**Unmanned boat for hydrographic survey**

**Who and why**
- We supply survey firms and water authorities. Their crews map river and lake beds from manned boats, which are slow to launch and risky in shallows.
- They want a small boat that runs lines by itself and records depth with position.

**Volume and cost**
- 120 a year. Mid-priced: the instruments aboard are costly, so reliability comes before the last saving.

**Size and handling**
- At most 1,100 x 550 mm, and 450 mm high with tall parts taken off, to fit an estate car.
- At most 20 kg ready to launch, plus 5 kg of extra instruments.
- Each carrying point holds 450 N. Shocks of 5 g on the road.
- It is beached on gravel. A 12 mm probe must not reach a propeller.
- Battery changed on the bank without tools.

**Performance**
- Depths of 0.6 to 80 m.
- 3 hours at 1.5 m/s; 3 m/s for short runs.
- Turns on the spot and runs astern.
- Heels no more than 5 degrees in a 10 m/s beam wind.
- Control and data from 1.5 km in clear view. A remote stop cuts drive power.

**Environment**
- Fresh water, weed, silt and full sun.
- IP67 when closed. Flooded, it stays afloat with its extra instruments.

**Must fit**
- The crews' satellite receiver: 5/8-11 UNC thread, 152 mm across, 73 mm high, 0.8 kg. It stands over the sounder within 20 mm on plan, with the boat level.
- Rod antennas with type N connectors.
- Our chargers for 29.6 V lithium packs. Drive power 1,600 W in all.

The designer's answer:

**What the boat has to carry**

Two needs pull against each other. A 20 kg boat that one person lifts must be small, yet it must stay nearly level in wind, because a narrow sounder beam looks where the hull points. I choose a 200 kHz sounder with a 9 degree beam, so heel should stay near 4.5 degrees.

Energy comes next. An eight-cell pack of 20 Ah holds 29.6 x 20 = 592 Wh. Using 80 % of it over 3 hours leaves 158 W for everything. At 1,600 W the motors draw 54 A and would empty it in 22 minutes, so full power is for short runs only. The pack weighs 4 kg and measures 100 x 180 x 160 mm. It is the heaviest single item, and it decides the hull.

**A keel as wide as the battery**

A catamaran is the obvious stiff platform. With payload it would displace up to 25 kg, or 12.5 litres a hull. At 1,100 mm length, 150 mm draft and a fullness of 0.6, each hull is about 126 mm wide. The pack would fit in only one of them, so it would have to be split, and the sounder would need a pod of its own between the hulls. A flat punt takes the pack easily, but its thrusters hang below the bottom and meet the gravel first.

I draw one hull with three bodies. The centre body is 116 mm wide at the keel and 144 at its top, measured to the corners before rounding, and the pack stands on edge in it, 15 mm above the bottom. Two shallow side bodies, 60 mm above the keel, add roll stiffness. Between them and the centre body run two tunnels with roofs at 107 mm, one for each thruster. The boat is 1,000 mm long and 494 over the rub rail.

At 120 a year, a laid-up glass hull costs hours of hand work each time, and an injection mould of this size would never pay. Hull and deck are therefore thermoformed in ASA, which stands sun, over male tools. The process wants sloping walls: the tunnel sides lean over 7 degrees and the transom 7. The mean walls are 2.9 and 3 mm, but the sheet thins in the deep corners, so no seal under water may depend on wall thickness. The shells meet flange to flange at 174 mm, well above the water. Two dowels locate them, paste bonds them, and a bought rubber trim covers the edge.

Eight sawn foam blocks total 15.7 litres. Two of them also space the bulkheads, and one lies across the stern behind the boxes.

**Steering without a rudder**

One propeller and a rudder cannot turn the boat at rest. Swivelling pods can, but they add two servos and two rotary seals. Two fixed thrusters 256 mm apart steer by their difference in thrust. If each gives 40 N, which is an estimate still to be tested, one ahead and one astern make 2 x 40 x 0.128 = 10 N m.

Each motor is an 800 W outrunner wound for 250 rpm a volt, so it gives 0.038 N m an ampere: 1.03 N m at 27 A and 1.5 at the speed controller's limit of 40 A. At 7,200 rpm, which it reaches on a full pack, 1.03 N m is 777 W. That turns a 70 mm propeller directly, with no reducer.

A dry motor needs a shaft seal that silt wears out. I let the water in instead. The stator is potted, and the stainless shaft runs in two water-lubricated plastic bushes. Torque passes from the magnet ring through the aluminium bell to the propeller, so the 6 mm shaft carries only side load and thrust. Ahead, its 12 mm flange bears on the aft bush; astern, a collar bears on the fore one. Holes through propeller and bell flush the motor, and holes in the nose flush the fore bush.

The duct is the one piece I mould, in polycarbonate: its water passage, ribs and pad come out of one tool, and 240 a year share it. Propellers, noses and tail guards are printed in nylon powder, which needs no tool for their blades, arms and vanes. The largest round probe that passes the stainless grille is 11.4 mm, and the tail guard's gaps are 9.5 mm at most.

A stirrup of 2 mm aluminium goes round each duct, its shoe level with the keel. The duct's underside stays 6.5 mm above that, so the shoe takes the gravel.

**A large hole just below the waterline**

The speed controllers need cooling and the motor leads need a way in. I put thruster and controller on one 3 mm aluminium plate, wet below and dry above. This needs a 40 x 100 mm window in each tunnel roof, about 13 mm under the waterline.

Sealing on the formed skin would leave the squeeze to its uneven wall. So a routed 10 mm ASA seat is bonded under the roof, and eight screws from inside clamp the skin between it and an inner plate. The cooling plate is drawn hard against the seat's face, and a rebate 2.6 mm deep squeezes the 4 mm sponge by 35 %. The stirrup has four screws of its own, so a knock does not work the seal's screws. For service, the stirrup comes off, one plug is pulled and, with eight more screws out, the whole drive unit drops down.

**One hatch, and plugs on top**

The opening is 210 x 344 mm. It passes the pack, and both electronics boxes lie under it. Two quarter-turn latches, two buckled straps and one plug make the battery change free of tools.

The lid's sponge is squeezed from 10 to 6.1 mm. At about 13 kPa over 1,120 x 6 mm that is 87 N, or about 22 N at each of two latches and two hinges. At its tip this bends a latch's nylon arm with 22 x 85 / 220 = 8.5 MPa, against about 48. Under the deck a routed coaming stiffens the seat. It is ASA too, so the two swell alike in the sun.

The boxes are printed nylon, with aluminium lids that carry boards and sockets. Every lead to them ends in a plug on top, so no box is opened to cable the boat. The plugs are sealed, and all but the two SMA plugs of the antennas are keyed. Those two could be swapped, and so could the two drive plugs, which are alike. So these four leads wear a sleeve at the plug, red from port and green from starboard, and a dot of the same colour marks each socket. The two rod antennas look alike too and come off for the road, so each rod and its base wear a band of their side's colour. Leads run above the bilge, the switch's to port and the sensors' to starboard. The battery feeds a 100 A fuse, then for each drive a 60 A fuse and an electronic breaker. The peak is 2 x 40 + 1 = 81 A. The breakers conduct only while the autopilot holds an arming line, and a remote stop drops it.

**Receiver, antennas and handles**

The receiver stands on the sounder's axis, 373 mm from the bow. A screwed-on receiver stops at any angle, so its stud is held in a split clamp and can be turned before it is tightened. Foot and backing plate sandwich the deck. The sounder's face lies in a recess, 0.5 mm above the keel line. Control at 915 MHz and data at 2.4 GHz each get a rod antenna, 346 mm apart at the stern.

The handles are printed nylon with a solid 17 mm grip. At 450 N over 150 mm, even with free ends, the bending stress is 450 x 150 / 4 / 482 = 35 MPa, against about 48 for the material. Backing plates spread the pull into the deck.

**Building it**

Seats and inner plates are bonded in first, then the sounder and drain are fitted. The tray, stringers, bulkheads and most of the foam are built as a frame on the bench and lowered in. The keel and stern blocks follow. The deck is fitted out loose, then bonded on. Drive units go on from below; boxes and battery go in through the hatch, then the lid and receiver are fitted.

**What holds and what must be tried**

- Size: met, 1,000 x 494 mm, and 393 high with the antennas off.
- Mass: my tally of pieces reaches about 17.7 kg, and leads and paste come on top. That is under 20; to be weighed.
- Payload of 5 kg: missed. It adds about 17 mm (5 litres over a waterplane of 0.3 m2) to a draft of some 120, but neither the design nor its model has a fixed mounting for it, so the extra instruments would ride loose. Before release she needs one that holds 5 x 5 x 9.81 = 245 N on the road, placed where the weight leaves her level and her heel in wind within the brief. On deck, some 300 mm above the keel and 170 above the water, it would take 5 x 9.81 x 0.17 x sin 5° = 0.7 N m from her righting moment and leave no more than the wind's 1.5, so it has to lie lower. Where depends on the instruments' sizes and on whether they must reach the water, which the buyer has to tell.
- Carrying points: by the sum above the grip holds 450 N when cool. Black nylon grows hot and weaker in full sun, so its strength at that heat must be found, and the grip made thicker if it falls short. Hot grip, feet, screws and deck are to be tested, also with the boat hung from one handle.
- Shock: the pack pulls 4 x 5 x 9.81 = 196 N on tray and straps; to be tested.
- Gravel: the shoes and keel take the ground; wear to be tested.
- Probe: met, 11.4 mm. Battery without tools: met.
- Depth: met. The sounder reads 0.4 to 100 m below its face, so with payload the shallowest water is about 0.54 m.
- Endurance, 3 m/s and radio range: to be tested.
- Turning and running astern: the layout gives both; rates to be tested.
- Heel: wind presses about 61 Pa on 0.16 m2, 10 N at an arm of 0.15 m, or 1.5 N m. I estimate 2.2 N m of righting moment at 5 degrees; to be tested.
- Remote stop: provided by the breakers; to be tested.
- IP67: to be tested. At 1 m depth the water has 10 kPa against the sponge's 13, a thin margin; if it leaks, the sponge must be firmer.
- Flooded: foam and solid pieces displace about 25.4 litres for 17.7 + 5 = 22.7 kg, which leaves 2.7 kg in hand, also for leads and paste. Of this foam, 3.4 litres fill the room at the stern: the block behind the boxes and the last 110 mm of the keel block. Without them it would be 22 litres for some 22.6 kg, and a holed boat might sink with all her instruments. How she lies when flooded is to be tested.
- Receiver over sounder: met, on one axis.
- Thread, type N connectors and 29.6 V: met. Whether the chargers' plug mates with the pack's is a question for the buyer.
- 1,600 W: the motors are rated for it at 29.6 V (2 x 27 A x 29.6 V). What the propellers really draw is to be tested, and it falls as the pack runs down.
- Weed, silt and sun: to be tested.
- Cost: not costed.

Other weak spots are mine too. The duct mouths have only some 30 mm of water over them and will suck air if she rolls hard; at what angle has to be tried afloat. The bushes' life in silt is unknown, and a wear run must set when to change them. With no anode, she is for fresh water only. The keel and stern blocks shut off the drain's nut, so to change a leaking drain socket, foam must be cut away. That stays open: before release she needs a socket that fastens from outside.

design.py (build123d, millimetres) builds the pieces and their assembly, and ends with product, the parts list, where each made piece names the folder of its shop programs. Part 1 of 3:

FILE: design.py
"""Hydrographic survey boat, one metre long. x to port, y aft from the bow, z up from the keel."""

import math
from functools import cache

from build123d import *


UP = (Align.CENTER, Align.CENTER, Align.MIN)
DOWN = (Align.CENTER, Align.CENTER, Align.MAX)
SIDES = (1, -1)  # port, starboard
CLEAR = {3: 3.4, 4: 4.5, 5: 5.5, 6: 6.6}  # clearance holes
PITCH = {3: 0.5, 4: 0.7, 5: 0.8, 6: 1}
CLINCH_HOLE = {4: 5.4, 6: 8.7}  # holes for clinch nuts
FINE = 1.5  # pitch of glands and through-hull stems
GLUE_PLAY, GLUE_LINE = 0.04, 0.2
SPONGE_SINK = 0.4  # a thruster's gasket is drawn free: so far into the plate that carries it, and the rest into the face that it seals
GASKET_T, GASKET_FIT, GASKET_GRIP = 1, 0.8, 0.2  # under the deck's fittings: free, squeezed, and how tight round a screw

# ---- Shells
LENGTH, BEAM = 1000, 494
SEAM_Z, DECK_Z, BRIDGE_Z = 174, 250, 107
HULL_WALL, DECK_WALL = 2.9, 3
UNDER_DECK, ON_BRIDGE = DECK_Z - DECK_WALL, BRIDGE_Z + HULL_WALL
PLAN = [(0, -30, 52), (114, 110, 220), (BEAM / 2, 560, 250), (BEAM / 2, LENGTH, 28)]  # corners of the rail's outline: x, y, radius
RAIL_H, RAIL_W, RAIL_BACK, RAIL_R, FLANGE_R = 13, 11, 4, 4, 3
DOWEL_D, DOWEL_L, DOWEL_INSET = 3, 5, 8  # two dowels under the rail set the deck on the hull
DOWELS, DOWEL_HOLES = [(0, DOWEL_INSET), (0, LENGTH - DOWEL_INSET)], {"hull": DOWEL_D - 0.05, "deck": DOWEL_D + 0.1}
DOWEL_SLOT_L = 4  # the deck is slotted fore and aft at the bow, so the stern's dowel alone sets it lengthwise
TRANSOM_Y, TRANSOM_DRAFT, TRANSOM_R = 982, 7, 12
HULL_OPEN_Z, DECK_OPEN_Z = 200, 160  # each skin runs past the seam to here
KEEL_BLEND, BRIDGE_BLEND, BODY_BLEND = 14, 9, 18
# y; keel z, x; bridge inner x, z, outer x; side body inner x, z, outer x; side x.
# The centre body is just wide enough for the battery. The side bodies run to the transom: they stiffen the boat in roll, and wall in a tunnel for each thruster.
HULL_ROWS = [
    (28, 176, 4, 10, 186, 13, 15, 186, 24, 28),
    (42, 132, 6, 16, 166, 19, 21, 166, 32, 46),
    (60, 100, 8, 25, 156, 29, 31, 156, 45, 62),
    (100, 60, 11, 42, 146, 48, 51, 146, 67, 86),
    (170, 28, 20, 60, 138, 71, 77, 138, 98, 114),
    (270, 5, 38, 70, 126, 94, 108, 126, 128, 144),
    (330, 0, 57, 72, 117, 105, 124, 117, 145, 162),
    (410, 0, 58, 72, 110, 124, 145, 96, 166, 188),
    (490, 0, 58, 72, BRIDGE_Z, 148, 165, 70, 188, 212),
    (590, 0, 58, 72, BRIDGE_Z, 174, 184, 60, 210, 230),
    (690, 0, 58, 72, BRIDGE_Z, 184, 190, 60, 215, 230),
]
# y; foot x; shoulder x; top z; length of the shoulder's blend
DECK_ROWS = [
    (22, 20, 10, 170, 5),
    (50, 48, 33, 188, 20),
    (100, 80, 58, 213, 40),
    (170, 109, 88, 240, 50),
    (245, 133, 116, 256, 46),
    (310, 152, 128, DECK_Z, 38),
    (400, 179, 149, DECK_Z, 34),
    (480, 204, 177, DECK_Z, 26),
    (555, 227, 203, DECK_Z, 16),
]
DECK_FOOT_X, DECK_SHOULDER_X = DECK_ROWS[-1][1:3]
DECK_LEAN = math.atan((DECK_FOOT_X - DECK_SHOULDER_X) / (DECK_Z - DECK_OPEN_Z))

# ---- Frames and foam
BULKHEAD_T, BOW_BULKHEAD_Y, MAIN_BULKHEAD_Y = 2, 324, 500
CABLE_WAY_X, CABLE_WAY_Z, GROMMET_HOLE, GROMMET_BORE, GROMMET_D, GROMMET_LIP = 105, 202, 20, 15, 25, 2
CLIP_YS = (600, 720)
HAND_HOLES = [(112, 116, 173), (84, 66, 62)]  # width, height, z: through the main bulkhead, to compass, switch and receiver foot, and to the transducer's nut
STRINGER_X, STRINGER_W, STRINGER_H, STRINGER_Y0, STRINGER_Y1, JOINT_PLAY = 30, 16, 10, 492, 756, 0.2  # on the keel's floor
STRINGER_TOP = HULL_WALL + STRINGER_H
PLATE_T = 3  # backing plates
# blocks that lie across the boat: outline (y, z) about their origin, half width there, mitre, bevel
BOW_FOAM = ([(0, 0), (0, 104), (-115, 104), (-215, 56), (-215, 22), (-130, 6)], 108, 14, 0)
STEM_FOAM = ([(0, 0), (0, 120), (-190, 120), (-190, 72), (-80, 8)], 43, 11, 13)
KEEL_FOAM = ([(0, 0), (0, 104), (180, 104), (180, 0)], 43, 0, 12)  # aft of the battery; the bilge drains past its sides
STERN_FOAM = ([(0, 0), (0, 70), (76, 70), (76, 0)], 205, 0, 0)  # on the thruster plates, behind the boxes and under the antennas' leads
STERN_FOAM_Y = 890
BOW_FOAM_Z, STEM_FOAM_Z = 134, 11
MID_FOAM_X, MID_FOAM_Z, MID_FOAM_W, MID_FOAM_H, MID_FOAM_MITRE = 56, 160, 106, 72, 16
MID_FOAM_L = MAIN_BULKHEAD_Y - BOW_BULKHEAD_Y - BULKHEAD_T  # it spaces the bulkheads
SIDE_FOAM_X, SIDE_FOAM_Z, SIDE_FOAM_L = 116, 124, 240
SIDE_FOAM = [(0, 0), (78, 0), (86, 50), (58, 118), (22, 118), (0, 90)]  # x, z

# ---- Sounder
SURVEY_Y = 373  # receiver and transducer stand on one axis
RECESS_D, RECESS_MOUTH, RECESS_H, RECESS_R, RECESS_RUN_OUT = 70, 78, 6, 6, 0.1
SOUNDER_D, SOUNDER_FACE, SOUNDER_H, SOUNDER_SEAL_T = 50, 66, 70, 2

# ---- Thrusters. Their own z runs aft from the duct's inlet, their own y points up
THRUSTER_X, THRUSTER_Y = 128, 860
MOTOR_D, STATOR_D, STATOR_BORE, STATOR_L, END_WINDING, ROTOR_BORE, MAGNET_SEAT_D = 44, 35, 17, 30, 3, 41, 39
GRILLE_T, GRILLE_D, GRILLE_WINDOWS, GRILLE_BAR = 1, 86, 16, 1.6
BASE_T, BASE_PILOT_D, BASE_PILOT_L, STATOR_Z = 6, 20, 3, 9
BASE_Z0, BASE_Z1 = -GRILLE_T - BASE_PILOT_L, STATOR_Z + STATOR_L + 1
BUSH_BORE, BUSH_D, BUSH_L, BUSH_FLANGE_D, BUSH_FLANGE_T, BUSH_PRESS = 6, 8, 10, 12, 1, 0.03  # flanged plain bush in a bore 8 H7
BASE_SCREWS = [(15, 0), (-15, 0), (0, -15)]
LEAD_D, LEAD_HOLE, LEAD_R, LEAD_SPREAD, LEAD_Z = 4, 4.5, 14.5, 24, -26  # three leads of 4 mm2
BELL_Z0, BELL_STEP_Z, BELL_FACE_Z, BELL_Z1, BELL_BOSS_D, BELL_BORE, FLUSH_HOLE = 43, 47, 50, 58, 12, 7, 4
SHAFT_Z0, SHAFT_PRESS, SHAFT_PLAY, END_PLAY = -12, 0.03, 0.03, 0.3
COLLAR_D, COLLAR_L = BUSH_FLANGE_D, 6
SET_SCREW_Z, SHAFT_GROOVE_D, SHAFT_GROOVE_W = BASE_Z0 - BUSH_FLANGE_T - END_PLAY - COLLAR_L / 2, 5.2, 3.2
PROP_D, PROP_PITCH, PROP_BLADES, PROP_L, PROP_TAIL_D, PROP_SCREW_R, PROP_SEAT = 70, 70, 3, 18, 31, 10.5, 6
BLADE = [(13, 18, 3.6), (20, 25, 3.2), (27, 32, 2.6), (36, 30, 1.8)]  # radius, chord, thickness
DUCT_L, DUCT_MOUTH_D, DUCT_WALL, TIP_GAP, DUCT_SCREW_R, DRAFT = BELL_FACE_Z + PROP_L + 2, 78, 4, 1, 43, 1
RIB_D, RIB_END_D, RIB_PILOT_L = 9, 7.6, 1.5
TAIL_L, GUARD_L, GUARD_R, GUARD_T, GUARD_LUG_D, GUARD_SEAT = 24, 8, 26, 2, 11, 5
GUARD_HOLE, GUARD_SOCKET_D = 3.6, RIB_END_D + 0.6  # ISO 273 coarse for M3, and as much room round each rib's end
GATE_Y, GATE_WELL_D, GATE_WELL_H = (DUCT_MOUTH_D + DUCT_WALL) / 2, 8, 1  # in the duct's inlet face, under the pad
PAD_W, PAD_H, PAD_Y, PAD_Z0, PAD_Z1, PAD_R, PAD_RIM, PAD_HOLE_DEPTH = 36, 14, 44.5, 13, 65, 5, 2.5, 6.5
PAD_SCREWS = [(s * (PAD_R - PAD_W / 2), z) for z in (PAD_Z0 + PAD_R, PAD_Z1 - PAD_R) for s in SIDES]
NOSE_L, ARM_T, NOSE_SEAT, NOSE_POCKET_W, NOSE_VENT_Z = 30, 10, 7, 6, -10.5

# ---- Drive units: thruster and speed controller on one plate, which is screwed from below to a seat under the tunnel's roof. y runs aft from the duct's inlet
COOLER_W, COOLER_TAIL_W, COOLER_Y0, COOLER_STEP_Y, COOLER_Y1, COOLER_T, COOLER_R = 86, 56, -124, -29, 94, 3, 6
UNIT_SCREW_X, UNIT_SCREW_YS, TAIL_SCREW_X, TAIL_SCREW_Y = 36, (-116, -76, -36), 20, 86
WINDOW_W, WINDOW_L, WINDOW_Y, WINDOW_R = 40, 100, -62, 10
UNIT_SEAL_W, UNIT_SEAL_T, UNIT_SEAL_FIT, REBATE_PLAY = 6, 4, 2.6, 0.5  # closed-cell sponge: free, and squeezed to the depth of the seat's rebate
SEAT_W, SEAT_T, SEAT_RAMP, SEAT_DRAIN_W, UNIT_INSERT_HOLE, SEAT_INSERT_HOLE = 92, 10, 6, 20, 8.5, 7
SEAT_POCKET_W, SEAT_POCKET_L, SEAT_POCKET_Y, SEAT_POCKET_H = 48, 74, 39, 7  # over the heads of the thruster's screws
SEAT_SCREW_X, SEAT_SCREW_YS = 31, (-104, -56, -8, 72)  # their holes in the skin keep over 12 of bond to the seat's edge
SEAT_Z = BRIDGE_Z - SEAT_T
COOLER_Z = SEAT_Z - COOLER_T
THRUSTER_Z = COOLER_Z - PAD_Y
THRUSTER_PLATE_W, THRUSTER_PLATE_Y1, THRUSTER_PLATE_T, SEAT_HEAD_D, SEAT_HEAD_H = 74, 80, 6.5, 8, 2.5
ESC_Y, ESC_W, ESC_L, ESC_H, ESC_SCREW_DY, ESC_TAP, ESC_WASHER_T = -79, 36, 60, 24, 22, 6, 0.8
SKEG_T, SKEG_BEND_R, SKEG_X, SKEG_CORNER, SKEG_L, SKEG_SHOE_L, SKEG_R = 2, 2, 48, 20, 120, 76, 5
SKEG_Y, SKEG_SPAN, SKEG_MOUTH = 33, 106, COOLER_TAIL_W + 1
SKEG_WINDOW_L, SKEG_WINDOW_H, SKEG_WINDOW_Z = 60, 36, 56  # at mid-height, where the webs bend least
DRAIN_Z, DRAIN_D, DRAIN_BORE, DRAIN_FLANGE_D, DRAIN_FLANGE_T = 25, 16, 12, 24, 2.5

# ---- Battery and tray
BATTERY_Y, BATTERY_W, BATTERY_L, BATTERY_H = 642, 100, 180, 160  # it stands on edge in the keel
FUSE_X, FUSE_Z, FUSE_L, FUSE_W, FUSE_H = -10, 134, 60, 18, 22  # on the pack's aft face
TRAY_T, TRAY_BEND_R, TRAY_L, TRAY_SCREW_DY, TRAY_RELIEF, TRAY_PLAY = 2, 2, 214, 98, 3, 0.7
TRAY_LIP_W, TRAY_SIDE_LIP_W, TRAY_UPRIGHT, TRAY_FLARE, TRAY_LEAD = 34, 70, 10, 20, 15  # the flared ends guide the pack in
STRAP_DY, STRAP_W, STRAP_T, STRAP_NOTCH_W, STRAP_NOTCH_H = 62, 25, 1.5, 28, 2.5
BATTERY_Z = STRINGER_TOP + TRAY_T

# ---- Boxes
BOX_Y, BOX_DY, BOX_W, BOX_L, BOX_H, BOX_WALL, BOX_FLOOR, BOX_R = 816, 35, 160, 68, 20.4, 2.5, 2, 5
BOX_RIM_W, BOX_RIM_H, BOX_LIP_W, BOX_POST_D, BOX_SEAL_T, BOX_SEAL_FIT, BOX_LID_T = 5, 3, 1.2, 8, 2, 1.6, 3
BOX_POSTS = [(k * (BOX_W / 2 - BOX_R) / 3, s * (BOX_L / 2 - BOX_R)) for k in (-3, -1, 1, 3) for s in SIDES]
BOX_LUGS, LUG_T = [(sx * 86, sy * 18) for sx in SIDES for sy in SIDES], 4
BOARD_W, BOARD_L, BOARD_T, BOARD_GAP = 140, 48, 1.6, 5  # each board hangs under its lid, parts down
BOARD_HOLES, STANDOFF_D = [(sx * 66, sy * 20) for sx in SIDES for sy in SIDES], 4.2
HEAT_PAD_X, HEAT_PAD_Y, HEAT_PAD_W, HEAT_PAD_T = 29, -11, 24, 6
GLAND_THREAD, GLAND_NUT_T = 8, 5
GLANDS = {12: (15, 21), 16: (19, 23)}  # thread: spanner, height
# sealed sockets in the lids: thread, pitch, length over the lid; nut's spanner, height; plug's diameter, top over the lid
SOCKETS = {"battery": (24, FINE, 18, 30, 4, 30, 40), "drive": (20, FINE, 16, 24, 3, 25, 36), "signal": (8, 1, 11, 10, 2.5, 11, 32), "radio": (6.35, 25.4 / 36, 9, 8, 2, 9, 24)}
SOCKET_RINGS = {kind: math.ceil(2 * sizes[0]) / 2 for kind, sizes in SOCKETS.items()}  # bores of their O-rings
SIGNAL_PINS = {"Switch": 3, "Compass": 4, "Sounder": 5, "GNSS": 6, "Link": 8}
SOCKET_PINS = {"battery": (4, 11), "drive": (2.8, 8)}  # diameter, pitch
SHOULDER_W, CORD, CORD_SEAT_W, CORD_SEAT_H = 3, 1.5, 1.9, 1.2  # an O-ring in its seat
POWER_SOCKETS = {"battery": ("battery", 0, 0), "port": ("drive", 55, 0), "starboard": ("drive", -55, 0), "link": ("signal", -26, 14), "switch": ("signal", 26, 14)}
CONTROL_SOCKETS = {"link": ("signal", -26, -13), "compass": ("signal", -56, -11), "sounder": ("signal", -56, 11), "receiver": ("signal", -38, 5), "usb": ("signal", 12, -15),
                   "control radio": ("radio", 30, 16), "data radio": ("radio", 58, 6)}
SHELF_W, SHELF_L, SHELF_T, SHELF_SCREW_DY = 208, 122, 2, 48
BOX_Z = ON_BRIDGE + THRUSTER_PLATE_T + SHELF_T
LID_Z = BOX_H + BOX_SEAL_FIT

# ---- Hatch
HATCH_Y, HATCH_W, HATCH_L, HATCH_R, HATCH_T, HATCH_GAP, HATCH_EDGE = 714, 256, 390, 45, 8, 2, 3
HATCH_Z = DECK_Z + HATCH_GAP
OPENING_INSET, DECK_CUT_INSET, COAMING_INSET, COAMING_T, COAMING_LIP_H = 23, 20, 8, 10.5, 4.5  # the lip rises through the deck
SEAL_INSET, SEAL_W, SEAL_T, GROOVE_DEPTH, GROOVE_PLAY = 12, 6, 10, 4.1, 0.5  # soft closed-cell sponge, 13 kPa when squeezed to 6.1
HINGE_X, HINGE_NOTCH_X, HINGE_STEP_Y, HINGE_PLAY = 4 - HATCH_W / 2, 10 - HATCH_W / 2, 120, 0.5
HINGE_PIN_D, HINGE_PIN_L, HINGE_PIN_IN, HINGE_SCREW_YS, HINGE_INSERT_HOLE = 3, 20, 12, (134, 146), 7
HINGE_SCREW_X, HINGE_SEAT_Y = (HINGE_NOTCH_X - HINGE_PLAY - HATCH_W / 2) / 2, sum(HINGE_SCREW_YS) / 2
HINGE_HEAD_D, HINGE_HEAD_H = 6.5, 3  # counterbores, as wide as DIN 974 has them for M3
EAR_W, EAR_R = 24, 4.5  # of the coaming, under the hinges
HATCH_OPEN, PIN_PRESS, NOTCH_R = 155, 0.02, 2.5
LID_POCKETS = [(-47, -83, 98, 154), (-47, 83, 98, 154), (54, 0, 84, 70)]  # x, y, width, length
LID_POCKET_H, LID_POCKET_R = 5, 16
LATCH_X, LATCH_DY, DISH_D, DISH_H = 42, 99, 58, 3.5
DISC_D, DISC_T, GRIP_W, GRIP_H = 54, 2, 10, 7
SPINDLE_D, SPINDLE_L, SPINDLE_FLATS, SPINDLE_FLAT_L, SPINDLE_TAP = 14, 22, 10, 9, 14
O_RING_BORE, O_RING_SEAT_D, O_RING_SEAT_H = 13.5, 16.3, 2  # squeezed between spindle and seat, whatever the knob's end play
CAM_L, CAM_W, CAM_T, CAM_HUB_D, CAM_RAMP_H, CAM_RAMP_L = 85, 26, 10, 28, 6.5, 10
CAM_TURN = 20  # locked, each cam points toward its corner of the lid
HOOK_R, HOOK_T, HOOK_BACK, HOOK_ARM, HOOK_FOOT, HOOK_SEAT, HOOK_PLAY = 48, 12, 14, 10, 6, 1, 0.2
DISC_Z = HATCH_T - DISH_H + 0.5
CAM_DROP = HATCH_GAP + DECK_WALL + COAMING_T

# ---- Handles
HANDLE_Y, HANDLE_Z, HANDLE_SPAN = 642, 225, 150
HANDLE_FOOT_W, HANDLE_FOOT_L, HANDLE_FOOT_T, HANDLE_LEG_W, HANDLE_GRIP_D = 21, 27, 13, 16, 17
HANDLE_END_V, HANDLE_RISE, HANDLE_END_U = 42, 12, 79
HANDLE_PLATE_W, HANDLE_PLATE_DROP, HANDLE_WASHER_D, HANDLE_WASHER_T = 36, 9, 18, 1.6

# ---- Receiver and its mount
FOOT_D, FOOT_T = 74, 6
FOOT_SCREW_R, FOOT_GLAND_Y, RECEIVER_LEAD_D = 29, 27, 5
RECEIVER_SOCKET, PLUG_TURN, PLUG_DROP, PLUG_L, PLUG_GRIP = (-26, 24), 150, 14, 20, 0.04  # an angled plug behind the clamp
POST_D = 28
POST_TOP, POST_PILOT_D, POST_PILOT_L = 300, 14, 8  # foot and stud meet inside the clamp
FOOT_Z = DECK_Z + GASKET_FIT
STUD_D, STUD_PITCH, STUD_L, STUD_RELIEF = 15.875, 25.4 / 11, 19, 4  # 5/8-11 UNC survey thread
CLAMP_Z, CLAMP_W, CLAMP_H, CLAMP_FRONT, CLAMP_EAR, CLAMP_BACK, CLAMP_SLIT, CLAMP_R = 283, 88, 36, 30, 10, 20, 1, 4
CLAMP_SCREW_X, CLAMP_NOTCH_W, CLAMP_NOTCH_H, CLAMP_PINCH = 32, 24, 5, 0.04
RECEIVER_Z, RECEIVER_D, RECEIVER_H, RECEIVER_BASE_D = 320, 148, 73, 84
BUMPER_D, BUMPER_Z, BUMPER_H, KEYPAD_ANGLE = 152, 41, 15, 12

# ---- Antennas and deck fittings
ANTENNA_X, ANTENNA_Y, ANTENNA_D, ANTENNA_TOP = 173, 945, 20, 705
MAST_D, MAST_H, MAST_WASHER_D, MAST_WASHER_T = 22, 62, 28, 3
MAST_BORE, MAST_STEM_D, MAST_STEM_L, MAST_RELIEF, MAST_LIP_D, MAST_LIP_PROUD = 10, 16, 22, 3, 20, 0.3
N_THREAD, N_PITCH, N_DEPTH = 15.875, 25.4 / 24, 14  # 5/8-24 UNEF of a type N connector
MAST_Z = DECK_Z + MAST_WASHER_T
MAST_NECK_L = MAST_WASHER_T + DECK_WALL  # a plain neck centres the bonded seal on the deck's hole
MAST_THREAD_L = MAST_STEM_L - MAST_NECK_L - MAST_RELIEF
ANTENNA_PLATE_W, ANTENNA_PLATE_L, ANTENNA_PLATE_T, ANTENNA_EDGE = 52, 108, 5, 13
N_FLANGE_T, N_THREAD_L, N_BODY_D, N_BODY_L, N_CLEAR = 1.5, 10, 8, 14, 0.5
ANTENNA_Z = MAST_Z + MAST_H + N_FLANGE_T + N_CLEAR
SWITCH_X, SWITCH_Y, SWITCH_D, SWITCH_TRAVEL = 103, 443, 19, 2.5
BEZEL_D, BEZEL_Z = 26, DECK_Z + GASKET_FIT
VENT_D, VENT_CAP_D = 12, 17  # opposite the switch


def polar(r, count, start=0):
    return [(r * math.cos(a), r * math.sin(a)) for a in (math.radians(start + 360 * k / count) for k in range(count))]


def hatch_outline(inset):
    """Width, length and corner radius of the hatch, moved inset inward."""
    return HATCH_W - 2 * inset, HATCH_L - 2 * inset, HATCH_R - inset


DUCT_SCREWS, PROP_SCREWS, FOOT_SCREWS = polar(DUCT_SCREW_R, 4, 45), polar(PROP_SCREW_R, 3), polar(FOOT_SCREW_R, 4, 45)
FLUSH_HOLES, LEADS = polar(PROP_SCREW_R, 3, 60), [polar(LEAD_R, 1, 90 + k * LEAD_SPREAD)[0] for k in (-1, 0, 1)]
GLAND_LEADS = polar(2.6, 3, 150)
HINGE_SCREWS = [(HINGE_SCREW_X, s * y) for s in SIDES for y in HINGE_SCREW_YS]
ESC_SCREWS = [(0, ESC_Y + s * ESC_SCREW_DY) for s in SIDES]
UNIT_SCREWS = [(s * UNIT_SCREW_X, y) for y in UNIT_SCREW_YS for s in SIDES] + [(s * TAIL_SCREW_X, TAIL_SCREW_Y) for s in SIDES]
SKEG_SCREWS = [(sx * UNIT_SCREW_X, SKEG_Y + sy * SKEG_SPAN / 2) for sx in SIDES for sy in SIDES]
SEAT_SCREWS = [(s * SEAT_SCREW_X, y) for y in SEAT_SCREW_YS for s in SIDES]
TRAY_SCREWS = [(sx * STRINGER_X, sy * TRAY_SCREW_DY) for sx in SIDES for sy in SIDES]
SHELF_SCREWS = [(sx * (THRUSTER_X - SEAT_SCREW_X), sy * SHELF_SCREW_DY) for sx in SIDES for sy in SIDES]
SHELF_INSERTS = [(sx * SEAT_SCREW_X, BOX_Y - THRUSTER_Y + sy * SHELF_SCREW_DY) for sx in SIDES for sy in SIDES]  # the inner two are used
SHELF_NUTS = [(x, s * BOX_DY + y) for s in SIDES for x, y in BOX_LUGS]
LATCHES = [(LATCH_X, -s * LATCH_DY) for s in SIDES]  # fore, aft
HOOKS = [Plane(Vector(latch) + Vector(HOOK_R, 0).rotate(Axis.Z, s * angle), mouth, mouth.cross(Vector(0, 0, 1))) for s, latch in zip(SIDES, LATCHES)  # locked and open, fore and aft
         for angle, way in ((-CAM_TURN, 90), (90 - CAM_TURN, -90)) for mouth in [Vector(1, 0).rotate(Axis.Z, s * (angle + way))]]
HOOK_SEAT_L, HOOK_SEAT_W, HOOK_SEAT_R = CAM_W + HOOK_BACK + 1.4, HOOK_T + 1.4, 2.2
HOOK_SEATS = [(*tuple(p.from_local_coords((-HOOK_BACK / 2, 0)))[:2], math.degrees(math.atan2(p.x_dir.Y, p.x_dir.X))) for p in HOOKS]  # x, y, turn
STRINGER_HOLES = [(0, BATTERY_Y + s * TRAY_SCREW_DY) for s in SIDES]
THRUSTERS = [Plane((s * THRUSTER_X, THRUSTER_Y, THRUSTER_Z), (-1, 0, 0), (0, 1, 0)) for s in SIDES]
HANDLE_X = DECK_SHOULDER_X + (DECK_Z - HANDLE_Z) * math.tan(DECK_LEAN)
HANDLES = [Plane((s * HANDLE_X, HANDLE_Y, HANDLE_Z), (0, s, 0), (s * math.cos(DECK_LEAN), 0, math.sin(DECK_LEAN))) for s in SIDES]
DRAIN = Plane((0, TRANSOM_Y - (SEAM_Z - DRAIN_Z) * math.tan(math.radians(TRANSOM_DRAFT)), DRAIN_Z), (1, 0, 0), (0, 1, -math.tan(math.radians(TRANSOM_DRAFT))))
# holes through the shells: x, y, diameter
HULL_HOLES = [(s * THRUSTER_X + x, THRUSTER_Y + y, CLEAR[4]) for s in SIDES for x, y in SEAT_SCREWS]
DECK_HOLES = (
    [(x, HATCH_Y + y, CLEAR[3]) for x, y in HINGE_SCREWS]
    + [(x, SURVEY_Y + y, CLEAR[5]) for x, y in FOOT_SCREWS]
    + [(0, SURVEY_Y + FOOT_GLAND_Y, 12.5), (-SWITCH_X, SWITCH_Y, VENT_D + 0.5), (SWITCH_X, SWITCH_Y, SWITCH_D + 0.5)]
    + [(s * ANTENNA_X, ANTENNA_Y, MAST_STEM_D + 0.5) for s in SIDES]
)


# ---------------------------------------------------------------- The skin
def hull_corners(keel_z, keel_x, trough_x, bridge_z, bridge_x, inner_x, body_z, outer_x, side_x):
    """Half of the hull's section: x, z and the length of the blend at each corner."""
    return [(0, keel_z, 0), (keel_x, keel_z, KEEL_BLEND), (trough_x, bridge_z, BRIDGE_BLEND), (bridge_x, bridge_z, BRIDGE_BLEND),
            (inner_x, body_z, BODY_BLEND), (outer_x, body_z, BODY_BLEND), (side_x, HULL_OPEN_Z, 0)]


def deck_corners(foot_x, shoulder_x, top_z, blend):
    return [(0, top_z, 0), (shoulder_x, top_z, blend), (foot_x, DECK_OPEN_Z, 0)]


SKINS = {"hull": (HULL_ROWS, hull_corners, -1), "deck": (DECK_ROWS, deck_corners, 1)}  # rows, section, side of the seam


def row_at(rows, y):
    """The sizes at y, on curves through the rows that never overshoot them."""
    rates = [[(v - u) / (b[0] - a[0]) for u, v in zip(a, b)] for a, b in zip(rows, rows[1:])]
    inner = [[2 * p * q / (p + q) if p * q > 0 else 0 for p, q in zip(a, b)] for a, b in zip(rates, rates[1:])]
    slopes = [rates[0], *inner, [0] * len(rows[0])]
    k = sum(r[0] <= y for r in rows[1:-1])
    h = rows[k + 1][0] - rows[k][0]
    t = min((y - rows[k][0]) / h, 1)
    return [(1 - t) ** 2 * ((1 + 2 * t) * a + t * h * p) + t * t * ((3 - 2 * t) * b + (t - 1) * h * q)
            for a, b, p, q in zip(rows[k], rows[k + 1], slopes[k], slopes[k + 1])][1:]


def blends(shell, y):
    """Start, corner and end of each blend of the half section at y, and the section's open end."""
    rows, corners, _ = SKINS[shell]
    half = corners(*row_at(rows, y))
    points, out = [Vector(x, y, z) for x, z, _ in half], []
    for k, (before, corner, after) in enumerate(zip(points, points[1:], points[2:]), 1):
        shares = (0.9 if k == 1 else 0.45, 0.9 if k == len(points) - 2 else 0.45)
        start, end = (corner + (p - corner) * share * math.tanh(half[k][2] / share / (p - corner).length) for p, share in zip((before, after), shares))
        out.append((start, corner, end))
    return out, points[-1]


def half_section(shell, y, wall):
    """The blends and the open end at y, moved wall inward, square to the skin."""
    rows, _, way = SKINS[shell]
    (here, rim), (ahead, _) = blends(shell, y), blends(shell, y + 0.01)
    half = []
    for (a, c, b), (a2, c2, b2) in zip(here, ahead):
        run = [Vector(0, 1, 0)] * 3 if y == rows[0][0] else [a2 - a, c2 - c, b2 - b]
        na, n1, n2, nb = (-way * side.cross(along).normalized() for side, along in ((c - a, run[0]), (c - a, run[1]), (b - c, run[1]), (b - c, run[2])))
        half.append([a + na * wall, c + (n1 + n2) * wall / (1 + n1.dot(n2)), b + nb * wall])
    last, side = half[-1][2], rim - here[-1][2]
    return half, last + side * ((rim.Z - last.Z) / side.Z)


def skin_section(shell, y, wall):
    half, rim = half_section(shell, y, wall)
    flip = lambda p: Vector(-p.X, p.Y, p.Z)
    edges, start = [], flip(rim)
    for blend in [[flip(p) for p in blend[::-1]] for blend in half[::-1]] + half:
        edges += [Edge.make_line(start, blend[0]), Edge.make_bezier(*blend)]
        start = blend[2]
    return Wire([*edges, Edge.make_line(start, rim), Edge.make_line(rim, flip(rim))])


@cache
def skin(shell, wall=0):
    """All that lies inside the hull's or the deck's skin, less wall. It reaches past the seam."""
    rows, _, way = SKINS[shell]
    first, last, count = rows[0][0], rows[-1][0], 40
    stations = [first + (last - first) * (0.15 * k / count + 0.85 * (k / count) ** 1.7) for k in range(count)] + [last - 12, last - 4, last]  # close at the end, so that it runs out straight
    sections = [skin_section(shell, y, wall) for y in stations]
    with BuildPart() as body:
        extrude(Face(sections[-1]), LENGTH - last, (0, 1, 0))
        split(bisect_by=Plane((0, TRANSOM_Y, SEAM_Z), (1, 0, 0), (0, 1, way * math.tan(math.radians(TRANSOM_DRAFT)))).offset(-wall), keep=Keep.BOTTOM)
        fillet(body.faces().sort_by(Axis.Y)[-1].edges().sort_by(Axis.Z, reverse=way < 0)[1:], TRANSOM_R - wall)
        add(Solid.make_loft(sections))
        if shell == "hull":  # the transducer's recess
            flare = (RECESS_MOUTH - RECESS_D) / 2 / RECESS_H
            top = RECESS_D / 2 + wall * (math.hypot(1, flare) - flare)
            mouth = (top + flare * (RECESS_H + RECESS_RUN_OUT), wall - RECESS_RUN_OUT)
            with BuildSketch(Plane.XZ.offset(-SURVEY_Y)) as recess:
                Polygon((0, -1), (RECESS_MOUTH, -1), (RECESS_MOUTH, mouth[1]), mouth, (top, RECESS_H + wall), (0, RECESS_H + wall), align=None)
                fillet(recess.vertices().sort_by_distance(mouth)[0], RECESS_R - wall)
            revolve(axis=Axis((0, SURVEY_Y, 0), (0, 0, 1)), mode=Mode.SUBTRACT)
    return body.part


@cache
def plan(inset):
    """The outline of the rub rail, moved inset inward."""
    corners = PLAN + [(-x, y, r) for x, y, r in PLAN[:0:-1]]
    with BuildSketch() as outline:
        Polygon(*[c[:2] for c in corners], align=None)
        for x, y, r in corners:
            fillet(outline.vertices().sort_by_distance((x, y, 0))[0], r)
        if inset:
            offset(amount=-inset)
    return outline.sketch


def flanged_shell(shell, wall, round_holes):
    way = SKINS[shell][2]
    with BuildPart() as part:
        add(skin(shell))
        split(bisect_by=Plane.XY.offset(SEAM_Z + way * wall / 2), keep=Keep.TOP if way > 0 else Keep.BOTTOM)
        with BuildSketch(Plane.XY.offset(SEAM_Z)):
            add(plan(RAIL_BACK))
        extrude(amount=way * wall)
        if shell == "hull":
            underside = part.faces().filter_by(Plane.XY).sort_by(Axis.Z)[-2]
            fillet(underside.inner_wires()[0].edges(), FLANGE_R)
        add(skin(shell, wall), mode=Mode.SUBTRACT)
        with Locations(*[(x, y, SEAM_Z) for x, y in round_holes]):
            Cylinder(DOWEL_HOLES[shell] / 2, 2 * wall, mode=Mode.SUBTRACT)
        if shell == "deck":
            with BuildSketch(Plane.XY.offset(SEAM_Z)):
                with Locations(DOWELS[0]):
                    SlotOverall(DOWEL_SLOT_L, DOWEL_HOLES[shell], rotation=90)
            extrude(amount=wall, mode=Mode.SUBTRACT)
    return part.part


def make_hull():
    with BuildPart() as hull:
        add(flanged_shell("hull", HULL_WALL, DOWELS))
        with BuildSketch(Plane.XY.offset(-1)):
            with Locations((0, SURVEY_Y)):
                Circle(SOUNDER_D / 2 + 0.25)
            with Locations(*[(s * THRUSTER_X, THRUSTER_Y + WINDOW_Y) for s in SIDES]):
                RectangleRounded(WINDOW_W, WINDOW_L, WINDOW_R)
            for x, y, d in HULL_HOLES:
                with Locations((x, y)):
                    Circle(d / 2)
        extrude(amount=ON_BRIDGE + 5, mode=Mode.SUBTRACT)
        with Locations(DRAIN):
            Cylinder(DRAIN_D / 2 + 0.25, 4 * HULL_WALL, mode=Mode.SUBTRACT)
    return hull.part


def make_deck():
    with BuildPart() as deck:
        add(flanged_shell("deck", DECK_WALL, DOWELS[1:]))
        with BuildSketch(Plane.XY.offset(DECK_Z)):
            with Locations((0, HATCH_Y)):
                RectangleRounded(*hatch_outline(DECK_CUT_INSET))
            for x, y, d in DECK_HOLES:
                with Locations((x, y)):
                    Circle(d / 2)
        extrude(amount=2 * DECK_WALL, both=True, mode=Mode.SUBTRACT)
        with Locations(*HANDLES), GridLocations(HANDLE_SPAN, 0, 2, 1):
            Cylinder(CLEAR[6] / 2, 4 * DECK_WALL, mode=Mode.SUBTRACT)
    return deck.part


def make_rub_rail():
    with BuildPart() as rail:
        with BuildSketch(Plane.XY.offset(SEAM_Z)):
            add(plan(0))
        extrude(amount=RAIL_H / 2, both=True)
        fillet(rail.edges().filter_by(Plane.XY), RAIL_R)
        with BuildSketch(Plane.XY.offset(SEAM_Z)):
            add(plan(RAIL_W))
        extrude(amount=RAIL_H, both=True, mode=Mode.SUBTRACT)
        with BuildSketch(Plane.XY.offset(SEAM_Z - HULL_WALL)):  # the channel that grips both flanges
            add(plan(RAIL_BACK))
        extrude(amount=HULL_WALL + DECK_WALL, mode=Mode.SUBTRACT)
    return rail.part


# ---------------------------------------------------------------- Frames and foam
def bulkhead_outline(y):
    """Corners (x, z) inside both shells at y. The bilges are cut across, so that water drains aft."""
    def on_plane(shell, wall, pick, y=y):
        point = pick(half_section(shell, y, wall + GLUE_LINE))
        point = pick(half_section(shell, 2 * y - point.Y, wall + GLUE_LINE))
        return (round(point.X, 1), round(point.Z, 1))

    def at_seam(half):
        last, rim = half[0][-1][2], half[1]
        return last + (rim - last) * ((SEAM_Z - last.Z) / (rim.Z - last.Z))

    def in_hull(k, j):
        fore, aft = (on_plane("hull", HULL_WALL, lambda half: half[0][k][j], face) for face in (y, y + BULKHEAD_T))
        return (aft[0], fore[1]) if k in (2, 3) else fore  # a side body's inner wall runs outward, and is closest at the aft face

    hull = [in_hull(k, j) for k, j in ((0, 0), (0, 2), (1, 1), (2, 1), (3, 0), (3, 2), (4, 0), (4, 2))]
    seam = min(on_plane(shell, wall, at_seam) for shell, wall in (("hull", HULL_WALL), ("deck", DECK_WALL)))
    deck = [on_plane("deck", DECK_WALL, pick) for pick in (lambda half: half[0][0][2], lambda half: Edge.make_bezier(*half[0][0]) @ 0.5, lambda half: half[0][0][0])]
    port = hull + [seam] + deck
    return port + [(-x, z) for x, z in port[::-1]]


def make_bow_bulkhead():
    with BuildPart() as bulkhead:
        with BuildSketch():
            Polygon(*bulkhead_outline(BOW_BULKHEAD_Y), align=None)
        extrude(amount=BULKHEAD_T)
    return bulkhead.part


def make_main_bulkhead():
    with BuildPart() as bulkhead:
        with BuildSketch():
            Polygon(*bulkhead_outline(MAIN_BULKHEAD_Y), align=None)
            with Locations(*[(s * CABLE_WAY_X, CABLE_WAY_Z) for s in SIDES]):
                Circle(GROMMET_HOLE / 2, mode=Mode.SUBTRACT)
                Rectangle(GROMMET_HOLE - 1, DECK_Z, align=(Align.CENTER, Align.MIN), mode=Mode.SUBTRACT)  # the harness is laid in with its grommet on
            for w, height, z in HAND_HOLES:
                with Locations((0, z)):
                    RectangleRounded(w, height, 15, mode=Mode.SUBTRACT)
            with Locations(*[(s * STRINGER_X, HULL_WALL) for s in SIDES]):  # halved into the stringers
                Rectangle(STRINGER_W + JOINT_PLAY, STRINGER_H, mode=Mode.SUBTRACT)
        extrude(amount=BULKHEAD_T)
    return bulkhead.part


def cross_block(outline, half_width, mitre, bevel):
    """A strip of foam that lies across the boat, its ends sawn to the run of the sides."""
    with BuildPart() as block:
        with BuildSketch(Plane.YZ):
            Polygon(*outline, align=None)
        extrude(amount=BEAM, both=True)
        for s in SIDES:
            split(bisect_by=Plane((s * half_width, 0, 0), z_dir=(s, -math.tan(math.radians(mitre)), -math.tan(math.radians(bevel)))), keep=Keep.BOTTOM)
    return block.part


def make_bow_foam():
    return cross_block(*BOW_FOAM)


def make_stem_foam():
    return cross_block(*STEM_FOAM)


def make_mid_foam():
    """One lies on each side of the hand hole."""
    run = MID_FOAM_L / 2 * math.tan(math.radians(MID_FOAM_MITRE))
    with BuildPart() as block:
        with BuildSketch():
            Polygon((0, -MID_FOAM_L / 2), (MID_FOAM_W - run, -MID_FOAM_L / 2), (MID_FOAM_W + run, MID_FOAM_L / 2), (0, MID_FOAM_L / 2), align=None)
        extrude(amount=MID_FOAM_H / 2, both=True)
    return block.part


def make_keel_foam():
    return cross_block(*KEEL_FOAM)


def make_stern_foam():
    return cross_block(*STERN_FOAM)


def make_side_foam():
    with BuildPart() as block:
        with BuildSketch(Plane.XZ):
            Polygon(*SIDE_FOAM, align=None)
        extrude(amount=SIDE_FOAM_L / 2, both=True)
    return block.part


def make_stringer():
    """Of the hull's own plastic, so that the two swell alike. Its slot places the main bulkhead, and the battery's straps pass through its notches."""
    with BuildPart() as stringer:
        with Locations((0, STRINGER_Y0)):
            Box(STRINGER_W, STRINGER_Y1 - STRINGER_Y0, STRINGER_H, align=(Align.CENTER, Align.MIN, Align.MIN))
        with Locations((0, MAIN_BULKHEAD_Y + BULKHEAD_T / 2, STRINGER_H)):
            Box(STRINGER_W, BULKHEAD_T + JOINT_PLAY, STRINGER_H / 2, align=DOWN, mode=Mode.SUBTRACT)
        with Locations((0, BATTERY_Y, STRINGER_H)), GridLocations(0, 2 * STRAP_DY, 1, 2):
            Box(STRINGER_W, STRAP_NOTCH_W, STRAP_NOTCH_H, align=DOWN, mode=Mode.SUBTRACT)
        with Locations(*STRINGER_HOLES):  # heat-set inserts
            Hole(6 / 2)
    return stringer.part


def unit_outline(w, y0, y1):
    with BuildSketch() as outline:
        with Locations((0, (y0 + y1) / 2)):
            RectangleRounded(w, y1 - y0, COOLER_R)
    return outline.sketch


def window_outline(margin):
    return WINDOW_W + 2 * margin, WINDOW_L + 2 * margin, WINDOW_R + margin


SEAT_OUTLINE, THRUSTER_PLATE_OUTLINE = (SEAT_W, COOLER_Y0 - SEAT_RAMP, COOLER_Y1), (THRUSTER_PLATE_W, COOLER_Y0, THRUSTER_PLATE_Y1)  # width, from, to
THRUSTER_PLATE_WINDOWS = [(WINDOW_W, WINDOW_L, WINDOW_Y), (WINDOW_W + 8, 72, 34)]  # width, length, y


def make_cooling_plate():
    """It carries the thruster below and the speed controller above, and the water cools it. Its tail lies between the skeg's flanges."""
    with BuildPart() as plate:
        with BuildSketch() as outline:
            add([unit_outline(COOLER_W, COOLER_Y0, COOLER_STEP_Y), unit_outline(COOLER_TAIL_W, COOLER_Y0, COOLER_Y1)])
            fillet([outline.vertices().sort_by_distance((s * COOLER_TAIL_W / 2, COOLER_STEP_Y, 0))[0] for s in SIDES], SKEG_R)
            with Locations(*UNIT_SCREWS, *PAD_SCREWS, *ESC_SCREWS):
                Circle(CLEAR[4] / 2, mode=Mode.SUBTRACT)
            with Locations((0, LEAD_Z)):  # for the M16 gland
                Circle(16.3 / 2, mode=Mode.SUBTRACT)
        extrude(amount=COOLER_T)
    return plate.part


def make_thruster_seat():
    """Bonded under the tunnel's roof with gap-filling methacrylate, so that water and ground press it on. All its inserts are blind.
    The cooling plate is drawn up against its face, so the rebate alone sets the gasket's squeeze."""
    with BuildPart() as seat:
        extrude(unit_outline(*SEAT_OUTLINE), SEAT_T)
        split(bisect_by=Plane((0, COOLER_Y0, 0), z_dir=(0, 1, 1)), keep=Keep.TOP)  # a ramp at its nose sheds weed
        for margin, depth in ((0, SEAT_T), (UNIT_SEAL_W + REBATE_PLAY, UNIT_SEAL_FIT)):  # window, rebate
            with BuildSketch():
                with Locations((0, WINDOW_Y)):
                    RectangleRounded(*window_outline(margin))
            extrude(amount=depth, mode=Mode.SUBTRACT)
        with BuildSketch():  # the pocket drains aft
            with Locations((0, SEAT_POCKET_Y)):
                RectangleRounded(SEAT_POCKET_W, SEAT_POCKET_L, WINDOW_R)
                Rectangle(SEAT_DRAIN_W, SEAT_POCKET_L, align=(Align.CENTER, Align.MIN))
        extrude(amount=SEAT_POCKET_H, mode=Mode.SUBTRACT)
        with Locations(*UNIT_SCREWS, *SKEG_SCREWS):  # heat-set inserts
            Cylinder(5 / 2, UNIT_INSERT_HOLE, align=UP, mode=Mode.SUBTRACT)
        with Locations(*[(x, y, SEAT_T) for x, y in SEAT_SCREWS]):
            Hole(5 / 2, SEAT_INSERT_HOLE)
    return seat.part


def make_thruster_plate():
    """Cemented inside the hull. Eight screws on the dry side clamp the skin between it and the seat, whatever the skin's thickness."""
    with BuildPart() as plate:
        with BuildSketch():
            add(unit_outline(*THRUSTER_PLATE_OUTLINE))
            for w, length, y in THRUSTER_PLATE_WINDOWS:
                with Locations((0, y)):
                    RectangleRounded(w, length, WINDOW_R, mode=Mode.SUBTRACT)
            with Locations(*SHELF_INSERTS):
                Circle(5 / 2, mode=Mode.SUBTRACT)
        extrude(amount=THRUSTER_PLATE_T)
        with Locations(*[(x, y, THRUSTER_PLATE_T) for x, y in SEAT_SCREWS]):
            CounterBoreHole(CLEAR[4] / 2, SEAT_HEAD_D / 2, SEAT_HEAD_H)
    return plate.part


SKEG_BEND = SKEG_T + SKEG_BEND_R
SKEG_SETBACK = SKEG_BEND * math.tan(math.radians(45 / 2))  # of the four bends at the shoe


def make_skeg():
    """A stirrup round the duct, level with the keel. Its two webs share a side load, and it hangs on four screws of its own, apart from the seal's."""
    section = [(SKEG_X - SKEG_CORNER, 0), (SKEG_X, SKEG_CORNER), (SKEG_X, SEAT_Z)]
    side = [(SKEG_SHOE_L / 2, 0), (SKEG_SHOE_L / 2, SKEG_CORNER + SKEG_SETBACK), (SKEG_L / 2, SEAT_Z - SKEG_BEND), (SKEG_L / 2, SEAT_Z)]
    with BuildPart() as skeg:
        with BuildSketch(Plane.XZ) as hoop:
            Polygon(*section, *[(-x, z) for x, z in section[::-1]], align=None)
            fillet(hoop.vertices(), SKEG_BEND)
            offset(amount=-SKEG_T, mode=Mode.SUBTRACT)
            with Locations((0, SEAT_Z)):
                Rectangle(SKEG_MOUTH, 2 * SKEG_BEND, mode=Mode.SUBTRACT)
        extrude(amount=SKEG_L / 2, both=True)
        with BuildSketch(Plane.YZ):
            Polygon(*side, *[(-y, z) for y, z in side[::-1]], align=None)
        extrude(amount=2 * SKEG_X, both=True, mode=Mode.INTERSECT)
        fillet(skeg.edges().filter_by(Axis.Z).group_by(Axis.Z)[-1], SKEG_R)
        with BuildSketch(Plane.YZ):
            with Locations((0, SKEG_WINDOW_Z)):
                RectangleRounded(SKEG_WINDOW_L, SKEG_WINDOW_H, WINDOW_R)
        extrude(amount=2 * SKEG_X, both=True, mode=Mode.SUBTRACT)
        with Locations(*[(x, y - SKEG_Y, SEAT_Z) for x, y in SKEG_SCREWS]):
            Hole(CLEAR[4] / 2, SKEG_T)
    return skeg.part


def make_handle_plate():
    with BuildPart() as plate:
        with BuildSketch():
            with Locations((0, -HANDLE_PLATE_DROP)):
                RectangleRounded(HANDLE_SPAN + 24, HANDLE_PLATE_W, 4)
            with GridLocations(HANDLE_SPAN, 0, 2, 1):
                Circle(CLINCH_HOLE[6] / 2, mode=Mode.SUBTRACT)
        extrude(amount=PLATE_T)
    return plate.part


def make_antenna_plate():
    """It runs forward under the side deck, to spread a knock on the antenna."""
    with BuildPart() as plate:
        with BuildSketch():
            with Locations((ANTENNA_EDGE, ANTENNA_EDGE)):
                RectangleRounded(ANTENNA_PLATE_W, ANTENNA_PLATE_L, ANTENNA_EDGE, align=Align.MAX)
            Circle(MAST_STEM_D / 2 + 0.25, mode=Mode.SUBTRACT)
        extrude(amount=ANTENNA_PLATE_T)
    return plate.part


def foot_disc(d, thickness, screw_hole, lead_hole):
    with BuildPart() as disc:
        with BuildSketch():
            Circle(d / 2)
            with Locations(*FOOT_SCREWS):
                Circle(screw_hole / 2, mode=Mode.SUBTRACT)
            with Locations((0, FOOT_GLAND_Y)):
                Circle(lead_hole / 2, mode=Mode.SUBTRACT)
        extrude(amount=thickness)
    return disc.part


def make_foot_plate():
    return foot_disc(FOOT_D + 10, PLATE_T, CLEAR[5], 20)


def make_foot_gasket():
    return foot_disc(FOOT_D, GASKET_T, 5 - GASKET_GRIP, 12.5)


# ---------------------------------------------------------------- Thrusters
def turned(profile):
    """A solid of revolution about z, from corners (radius, z)."""
    with BuildPart() as part:
        with BuildSketch(Plane.XZ):
            Polygon(*profile, align=None)
        revolve(axis=Axis.Z)
    return part.part


def rims(part, *circles):
    """The circular edges (diameter, z) about the z axis."""
    return [e for e in part.edges().filter_by(GeomType.CIRCLE) for d, z in circles if abs(e.radius - d / 2) < 1e-3 and (e.arc_center - Vector(0, 0, z)).length < 1e-3]


def make_stator_base():
    tube_d, face = STATOR_BORE - GLUE_PLAY, BASE_T - GRILLE_T
    with BuildPart() as base:
        with Locations((0, 0, BASE_Z0)):
            Cylinder(BASE_PILOT_D / 2, STATOR_Z - BASE_Z0, align=UP)
            Cylinder(tube_d / 2, BASE_Z1 - BASE_Z0, align=UP)
        with Locations((0, 0, -GRILLE_T)):
            Cylinder(MOTOR_D / 2, BASE_T, align=UP)
        with Locations((0, 0, BASE_Z1)):
            Hole(BUSH_D / 2)
        chamfer(rims(base, (BASE_PILOT_D, BASE_Z0), (tube_d, BASE_Z1), (BUSH_D, BASE_Z0), (BUSH_D, BASE_Z1)), 0.4)
        with Locations(*[(x, y, face) for x, y in BASE_SCREWS]):
            Hole(3 / 2)
        with Locations(*[(x, y, face) for x, y in LEADS]):
            Hole(LEAD_HOLE / 2)
    return base.part


def make_rotor_bell():
    """It is pressed on the shaft, up to the flange. Water passes through its holes, and flushes the motor."""
    spigot_d = ROTOR_BORE - GLUE_PLAY
    with BuildPart() as bell:
        for d, z0, z1 in ((spigot_d, BELL_Z0, BELL_STEP_Z), (MOTOR_D, BELL_STEP_Z, BELL_FACE_Z), (BELL_BOSS_D, BELL_FACE_Z, BELL_Z1)):
            with Locations((0, 0, z0)):
                Cylinder(d / 2, z1 - z0, align=UP)
        with Locations((0, 0, BELL_Z1)):
            Hole(BELL_BORE / 2)
        chamfer(rims(bell, (spigot_d, BELL_Z0), (BELL_BOSS_D, BELL_Z1)), 0.5)
        for places, d in ((PROP_SCREWS, 3), (FLUSH_HOLES, FLUSH_HOLE)):
            with Locations(*[(x, y, BELL_FACE_Z) for x, y in places]):
                Hole(d / 2)
    return bell.part

SHAFT_STEPS = [  # diameter, from, to: journal; the flange that takes the thrust ahead; press fit in the bell
    (BUSH_BORE - SHAFT_PLAY, SHAFT_Z0, BASE_Z1 + BUSH_FLANGE_T),
    (BUSH_FLANGE_D, BASE_Z1 + BUSH_FLANGE_T, BELL_Z0),
    (BELL_BORE + SHAFT_PRESS, BELL_Z0, BELL_Z1),
]


def make_shaft():
    with BuildPart() as shaft:
        for d, z0, z1 in SHAFT_STEPS:
            with Locations((0, 0, z0)):
                Cylinder(d / 2, z1 - z0, align=UP)
        chamfer(rims(shaft, SHAFT_STEPS[0][:2], SHAFT_STEPS[2][::2]), 0.5)
        with Locations((0, 0, SET_SCREW_Z)):  # the set screw stands in this groove, so the collar can't be pulled off
            Cylinder(BUSH_BORE, SHAFT_GROOVE_W, mode=Mode.SUBTRACT)
            Cylinder(SHAFT_GROOVE_D / 2, SHAFT_GROOVE_W)
    return shaft.part


def make_collar():
    """It takes the thrust astern."""
    with BuildPart() as collar:
        Cylinder(COLLAR_D / 2, COLLAR_L, align=UP)
        chamfer(rims(collar, (COLLAR_D, COLLAR_L)), 0.3)
        Hole(BUSH_BORE / 2)
        with Locations(Plane((0, 0, COLLAR_L / 2), z_dir=(1, 0, 0))):
            Cylinder(3 / 2, COLLAR_D, align=UP, mode=Mode.SUBTRACT)
    return collar.part


def make_port_propeller():
    with BuildPart() as blade:
        for r, chord, thickness in BLADE:
            with BuildSketch(Plane((r, 0, PROP_L / 2), (0, 1, 0), (1, 0, 0))):
                Ellipse(chord / 2, thickness / 2, rotation=math.degrees(math.atan(PROP_PITCH / (2 * math.pi * r))))
        loft()
        Cylinder(PROP_D / 2, PROP_L, align=UP, mode=Mode.INTERSECT)
    with BuildPart() as propeller:
        Cone(MOTOR_D / 2 - 1, PROP_TAIL_D / 2, PROP_L, align=UP)
        with PolarLocations(0, PROP_BLADES, 60):
            add(blade.part)
        Cylinder(BELL_BOSS_D / 2 + 0.15, BELL_Z1 - BELL_FACE_Z + 1, align=UP, mode=Mode.SUBTRACT)
        chamfer(rims(propeller, (BELL_BOSS_D + 0.3, 0)), 0.5)
        with Locations(*[(x, y, PROP_L) for x, y in PROP_SCREWS]):
            CounterBoreHole(CLEAR[3] / 2, 3, PROP_L - PROP_SEAT)
        with Locations(*FLUSH_HOLES):
            Hole(FLUSH_HOLE / 2)
    return propeller.part


def make_starboard_propeller():
    with BuildPart() as propeller:
        add(make_port_propeller())
        mirror(about=Plane.XZ, mode=Mode.REPLACE)
    return propeller.part


THROAT_R = PROP_D / 2 + TIP_GAP


def gate_well():
    """It sinks the gate's vestige clear of the weed grille."""
    with BuildPart() as well:
        with Locations((0, GATE_Y)):
            Cone(GATE_WELL_D / 2, GATE_WELL_D / 2 - GATE_WELL_H, GATE_WELL_H, align=UP)
    return well.part


def make_duct():
    """It is moulded along its axis; a slide forms the mounting pad. Four hollow ribs take the screws of nose and tail guard."""
    mouth, rib_l = DUCT_MOUTH_D / 2, DUCT_L + RIB_PILOT_L
    pad_top = Plane((0, PAD_Y, (PAD_Z0 + PAD_Z1) / 2), (1, 0, 0), (0, -1, 0))
    with BuildPart() as duct:
        with BuildSketch(pad_top):
            RectangleRounded(PAD_W, PAD_Z1 - PAD_Z0, PAD_R)
        extrude(amount=PAD_H, taper=-DRAFT)
        with BuildSketch(pad_top):  # cored out between the bosses
            Rectangle(PAD_W - 2 * PAD_RIM, PAD_Z1 - PAD_Z0 - 2 * PAD_RIM)
            with GridLocations(PAD_W - 2 * PAD_R, PAD_Z1 - PAD_Z0 - 2 * PAD_R, 2, 2):
                Circle(PAD_R, mode=Mode.SUBTRACT)
        extrude(amount=PAD_H + 1, taper=DRAFT, mode=Mode.SUBTRACT)
        Cone(mouth + DUCT_WALL, THROAT_R + 3, DUCT_L, align=UP)  # outside of the foil
        with BuildSketch():  # webs under the ribs
            with PolarLocations(DUCT_SCREW_R - DUCT_WALL, 4, 45):
                Rectangle(RIB_D, RIB_D - 3)
        extrude(amount=DUCT_L, taper=DRAFT)
        with Locations(*DUCT_SCREWS):
            Cone(RIB_D / 2, RIB_END_D / 2, rib_l, align=UP)
        with BuildSketch(Plane.XZ):  # the water's way
            with BuildLine():
                funnel = Line((THROAT_R, DUCT_L), (THROAT_R + 0.3, DUCT_L / 2))
                TangentArc(funnel @ 1, (mouth, 0), tangent=funnel % 1)
                Polyline((mouth, 0), (0, 0), (0, DUCT_L), (THROAT_R, DUCT_L))
            make_face()
        revolve(axis=Axis.Z, mode=Mode.SUBTRACT)
        for z, way in ((0, 1), (rib_l, -1)):  # a core pin from each end leaves the seat of a heat-set insert
            with Locations(*[Plane((x, y, z), z_dir=(0, 0, way)) for x, y in DUCT_SCREWS]):
                Cone(4 / 2, 1.6, rib_l / 2, align=UP, mode=Mode.SUBTRACT)
        with Locations(*[Plane((x, PAD_Y, z), z_dir=(0, 1, 0)) for x, z in PAD_SCREWS]):
            Cone(2.4, 2.5, PAD_HOLE_DEPTH, align=DOWN, mode=Mode.SUBTRACT)
        add(gate_well(), mode=Mode.SUBTRACT)
    return duct.part


def make_tail_guard():
    """It keeps fingers out of the outlet. With it off, the propeller comes out aft."""
    cone_r = PROP_TAIL_D / 2
    with BuildPart() as guard:
        with BuildSketch():  # lugs
            with Locations(*DUCT_SCREWS):
                Circle(GUARD_LUG_D / 2)
        extrude(amount=RIB_PILOT_L + GUARD_SEAT)
        with BuildSketch():  # vanes and the inner ring
            with PolarLocations((cone_r + THROAT_R) / 2, 4, 45):
                Rectangle(THROAT_R - cone_r + 3, GUARD_T)
            add(Circle(GUARD_R + GUARD_T / 2, mode=Mode.PRIVATE) - Circle(GUARD_R - GUARD_T / 2, mode=Mode.PRIVATE))
        extrude(amount=GUARD_L)
        add(turned([(THROAT_R, 0), (THROAT_R + 3, 0), (THROAT_R + 2, GUARD_L), (THROAT_R, GUARD_L)]))  # the foil's tail
        for wall, mode in ((0, Mode.ADD), (GUARD_T, Mode.SUBTRACT)):  # tail cone
            with BuildSketch(Plane.XZ):
                with BuildLine():
                    tip = (3 - wall / 2, TAIL_L - wall)
                    RadiusArc((cone_r - wall, 0), tip, wall - 45)
                    Polyline(tip, (0, tip[1]), (0, 0), (cone_r - wall, 0))
                make_face()
            revolve(axis=Axis.Z, mode=mode)
        with Locations(*[Plane((x, y, 0), z_dir=(0, 0, -1)) for x, y in DUCT_SCREWS]):  # sockets for the ends of the duct's ribs
            CounterBoreHole(GUARD_HOLE / 2, GUARD_SOCKET_D / 2, RIB_PILOT_L)
    return guard.part


def make_nose():
    """Nose cone with the four arms that carry the motor. Water passes through the collar's room, and wets and cools the fore bush."""
    with BuildPart() as nose:
        with BuildSketch(Plane.XZ):
            Ellipse(MOTOR_D / 2, NOSE_L)
            Rectangle(MOTOR_D, NOSE_L, align=(Align.MIN, Align.MAX), mode=Mode.INTERSECT)
        revolve(axis=Axis.Z)
        with BuildSketch():
            with PolarLocations((DUCT_SCREW_R + MOTOR_D / 2 - 4) / 2, 4, 45):
                Rectangle(DUCT_SCREW_R - MOTOR_D / 2 + 4, 5)
            with Locations(*DUCT_SCREWS):
                Circle(4.2)
        extrude(amount=-ARM_T)
        Cylinder(BASE_PILOT_D / 2 + 0.15, -SHAFT_Z0 + 1, align=DOWN, mode=Mode.SUBTRACT)
        chamfer(rims(nose, (BASE_PILOT_D + 0.3, 0)), 0.4)
        with Locations(*DUCT_SCREWS, *BASE_SCREWS):
            Hole(CLEAR[3] / 2)
        with BuildSketch(Plane.XY.offset(-NOSE_SEAT)):  # the screws' pockets are open to the side, so that they drain
            for x, y in BASE_SCREWS:
                SlotCenterPoint((2 * x, 2 * y), (x, y), NOSE_POCKET_W)
        extrude(amount=-NOSE_L, mode=Mode.SUBTRACT)
        with BuildSketch():  # way of the motor's leads
            Rectangle(2 * LEADS[0][0] + LEAD_HOLE + 0.5, MOTOR_D, align=(Align.CENTER, Align.MIN))
            Circle(LEAD_R - LEAD_HOLE / 2 - 0.25, mode=Mode.SUBTRACT)
        extrude(amount=-NOSE_L, mode=Mode.SUBTRACT)
        Hole(FLUSH_HOLE / 2)  # the water's inlet
        with Locations(Plane((0, 0, NOSE_VENT_Z), z_dir=(0, 1, 0))):  # air leaves into the leads' way, and silt through the lower pocket
            Cylinder(FLUSH_HOLE / 2, 2 * LEAD_R, mode=Mode.SUBTRACT)
    return nose.part
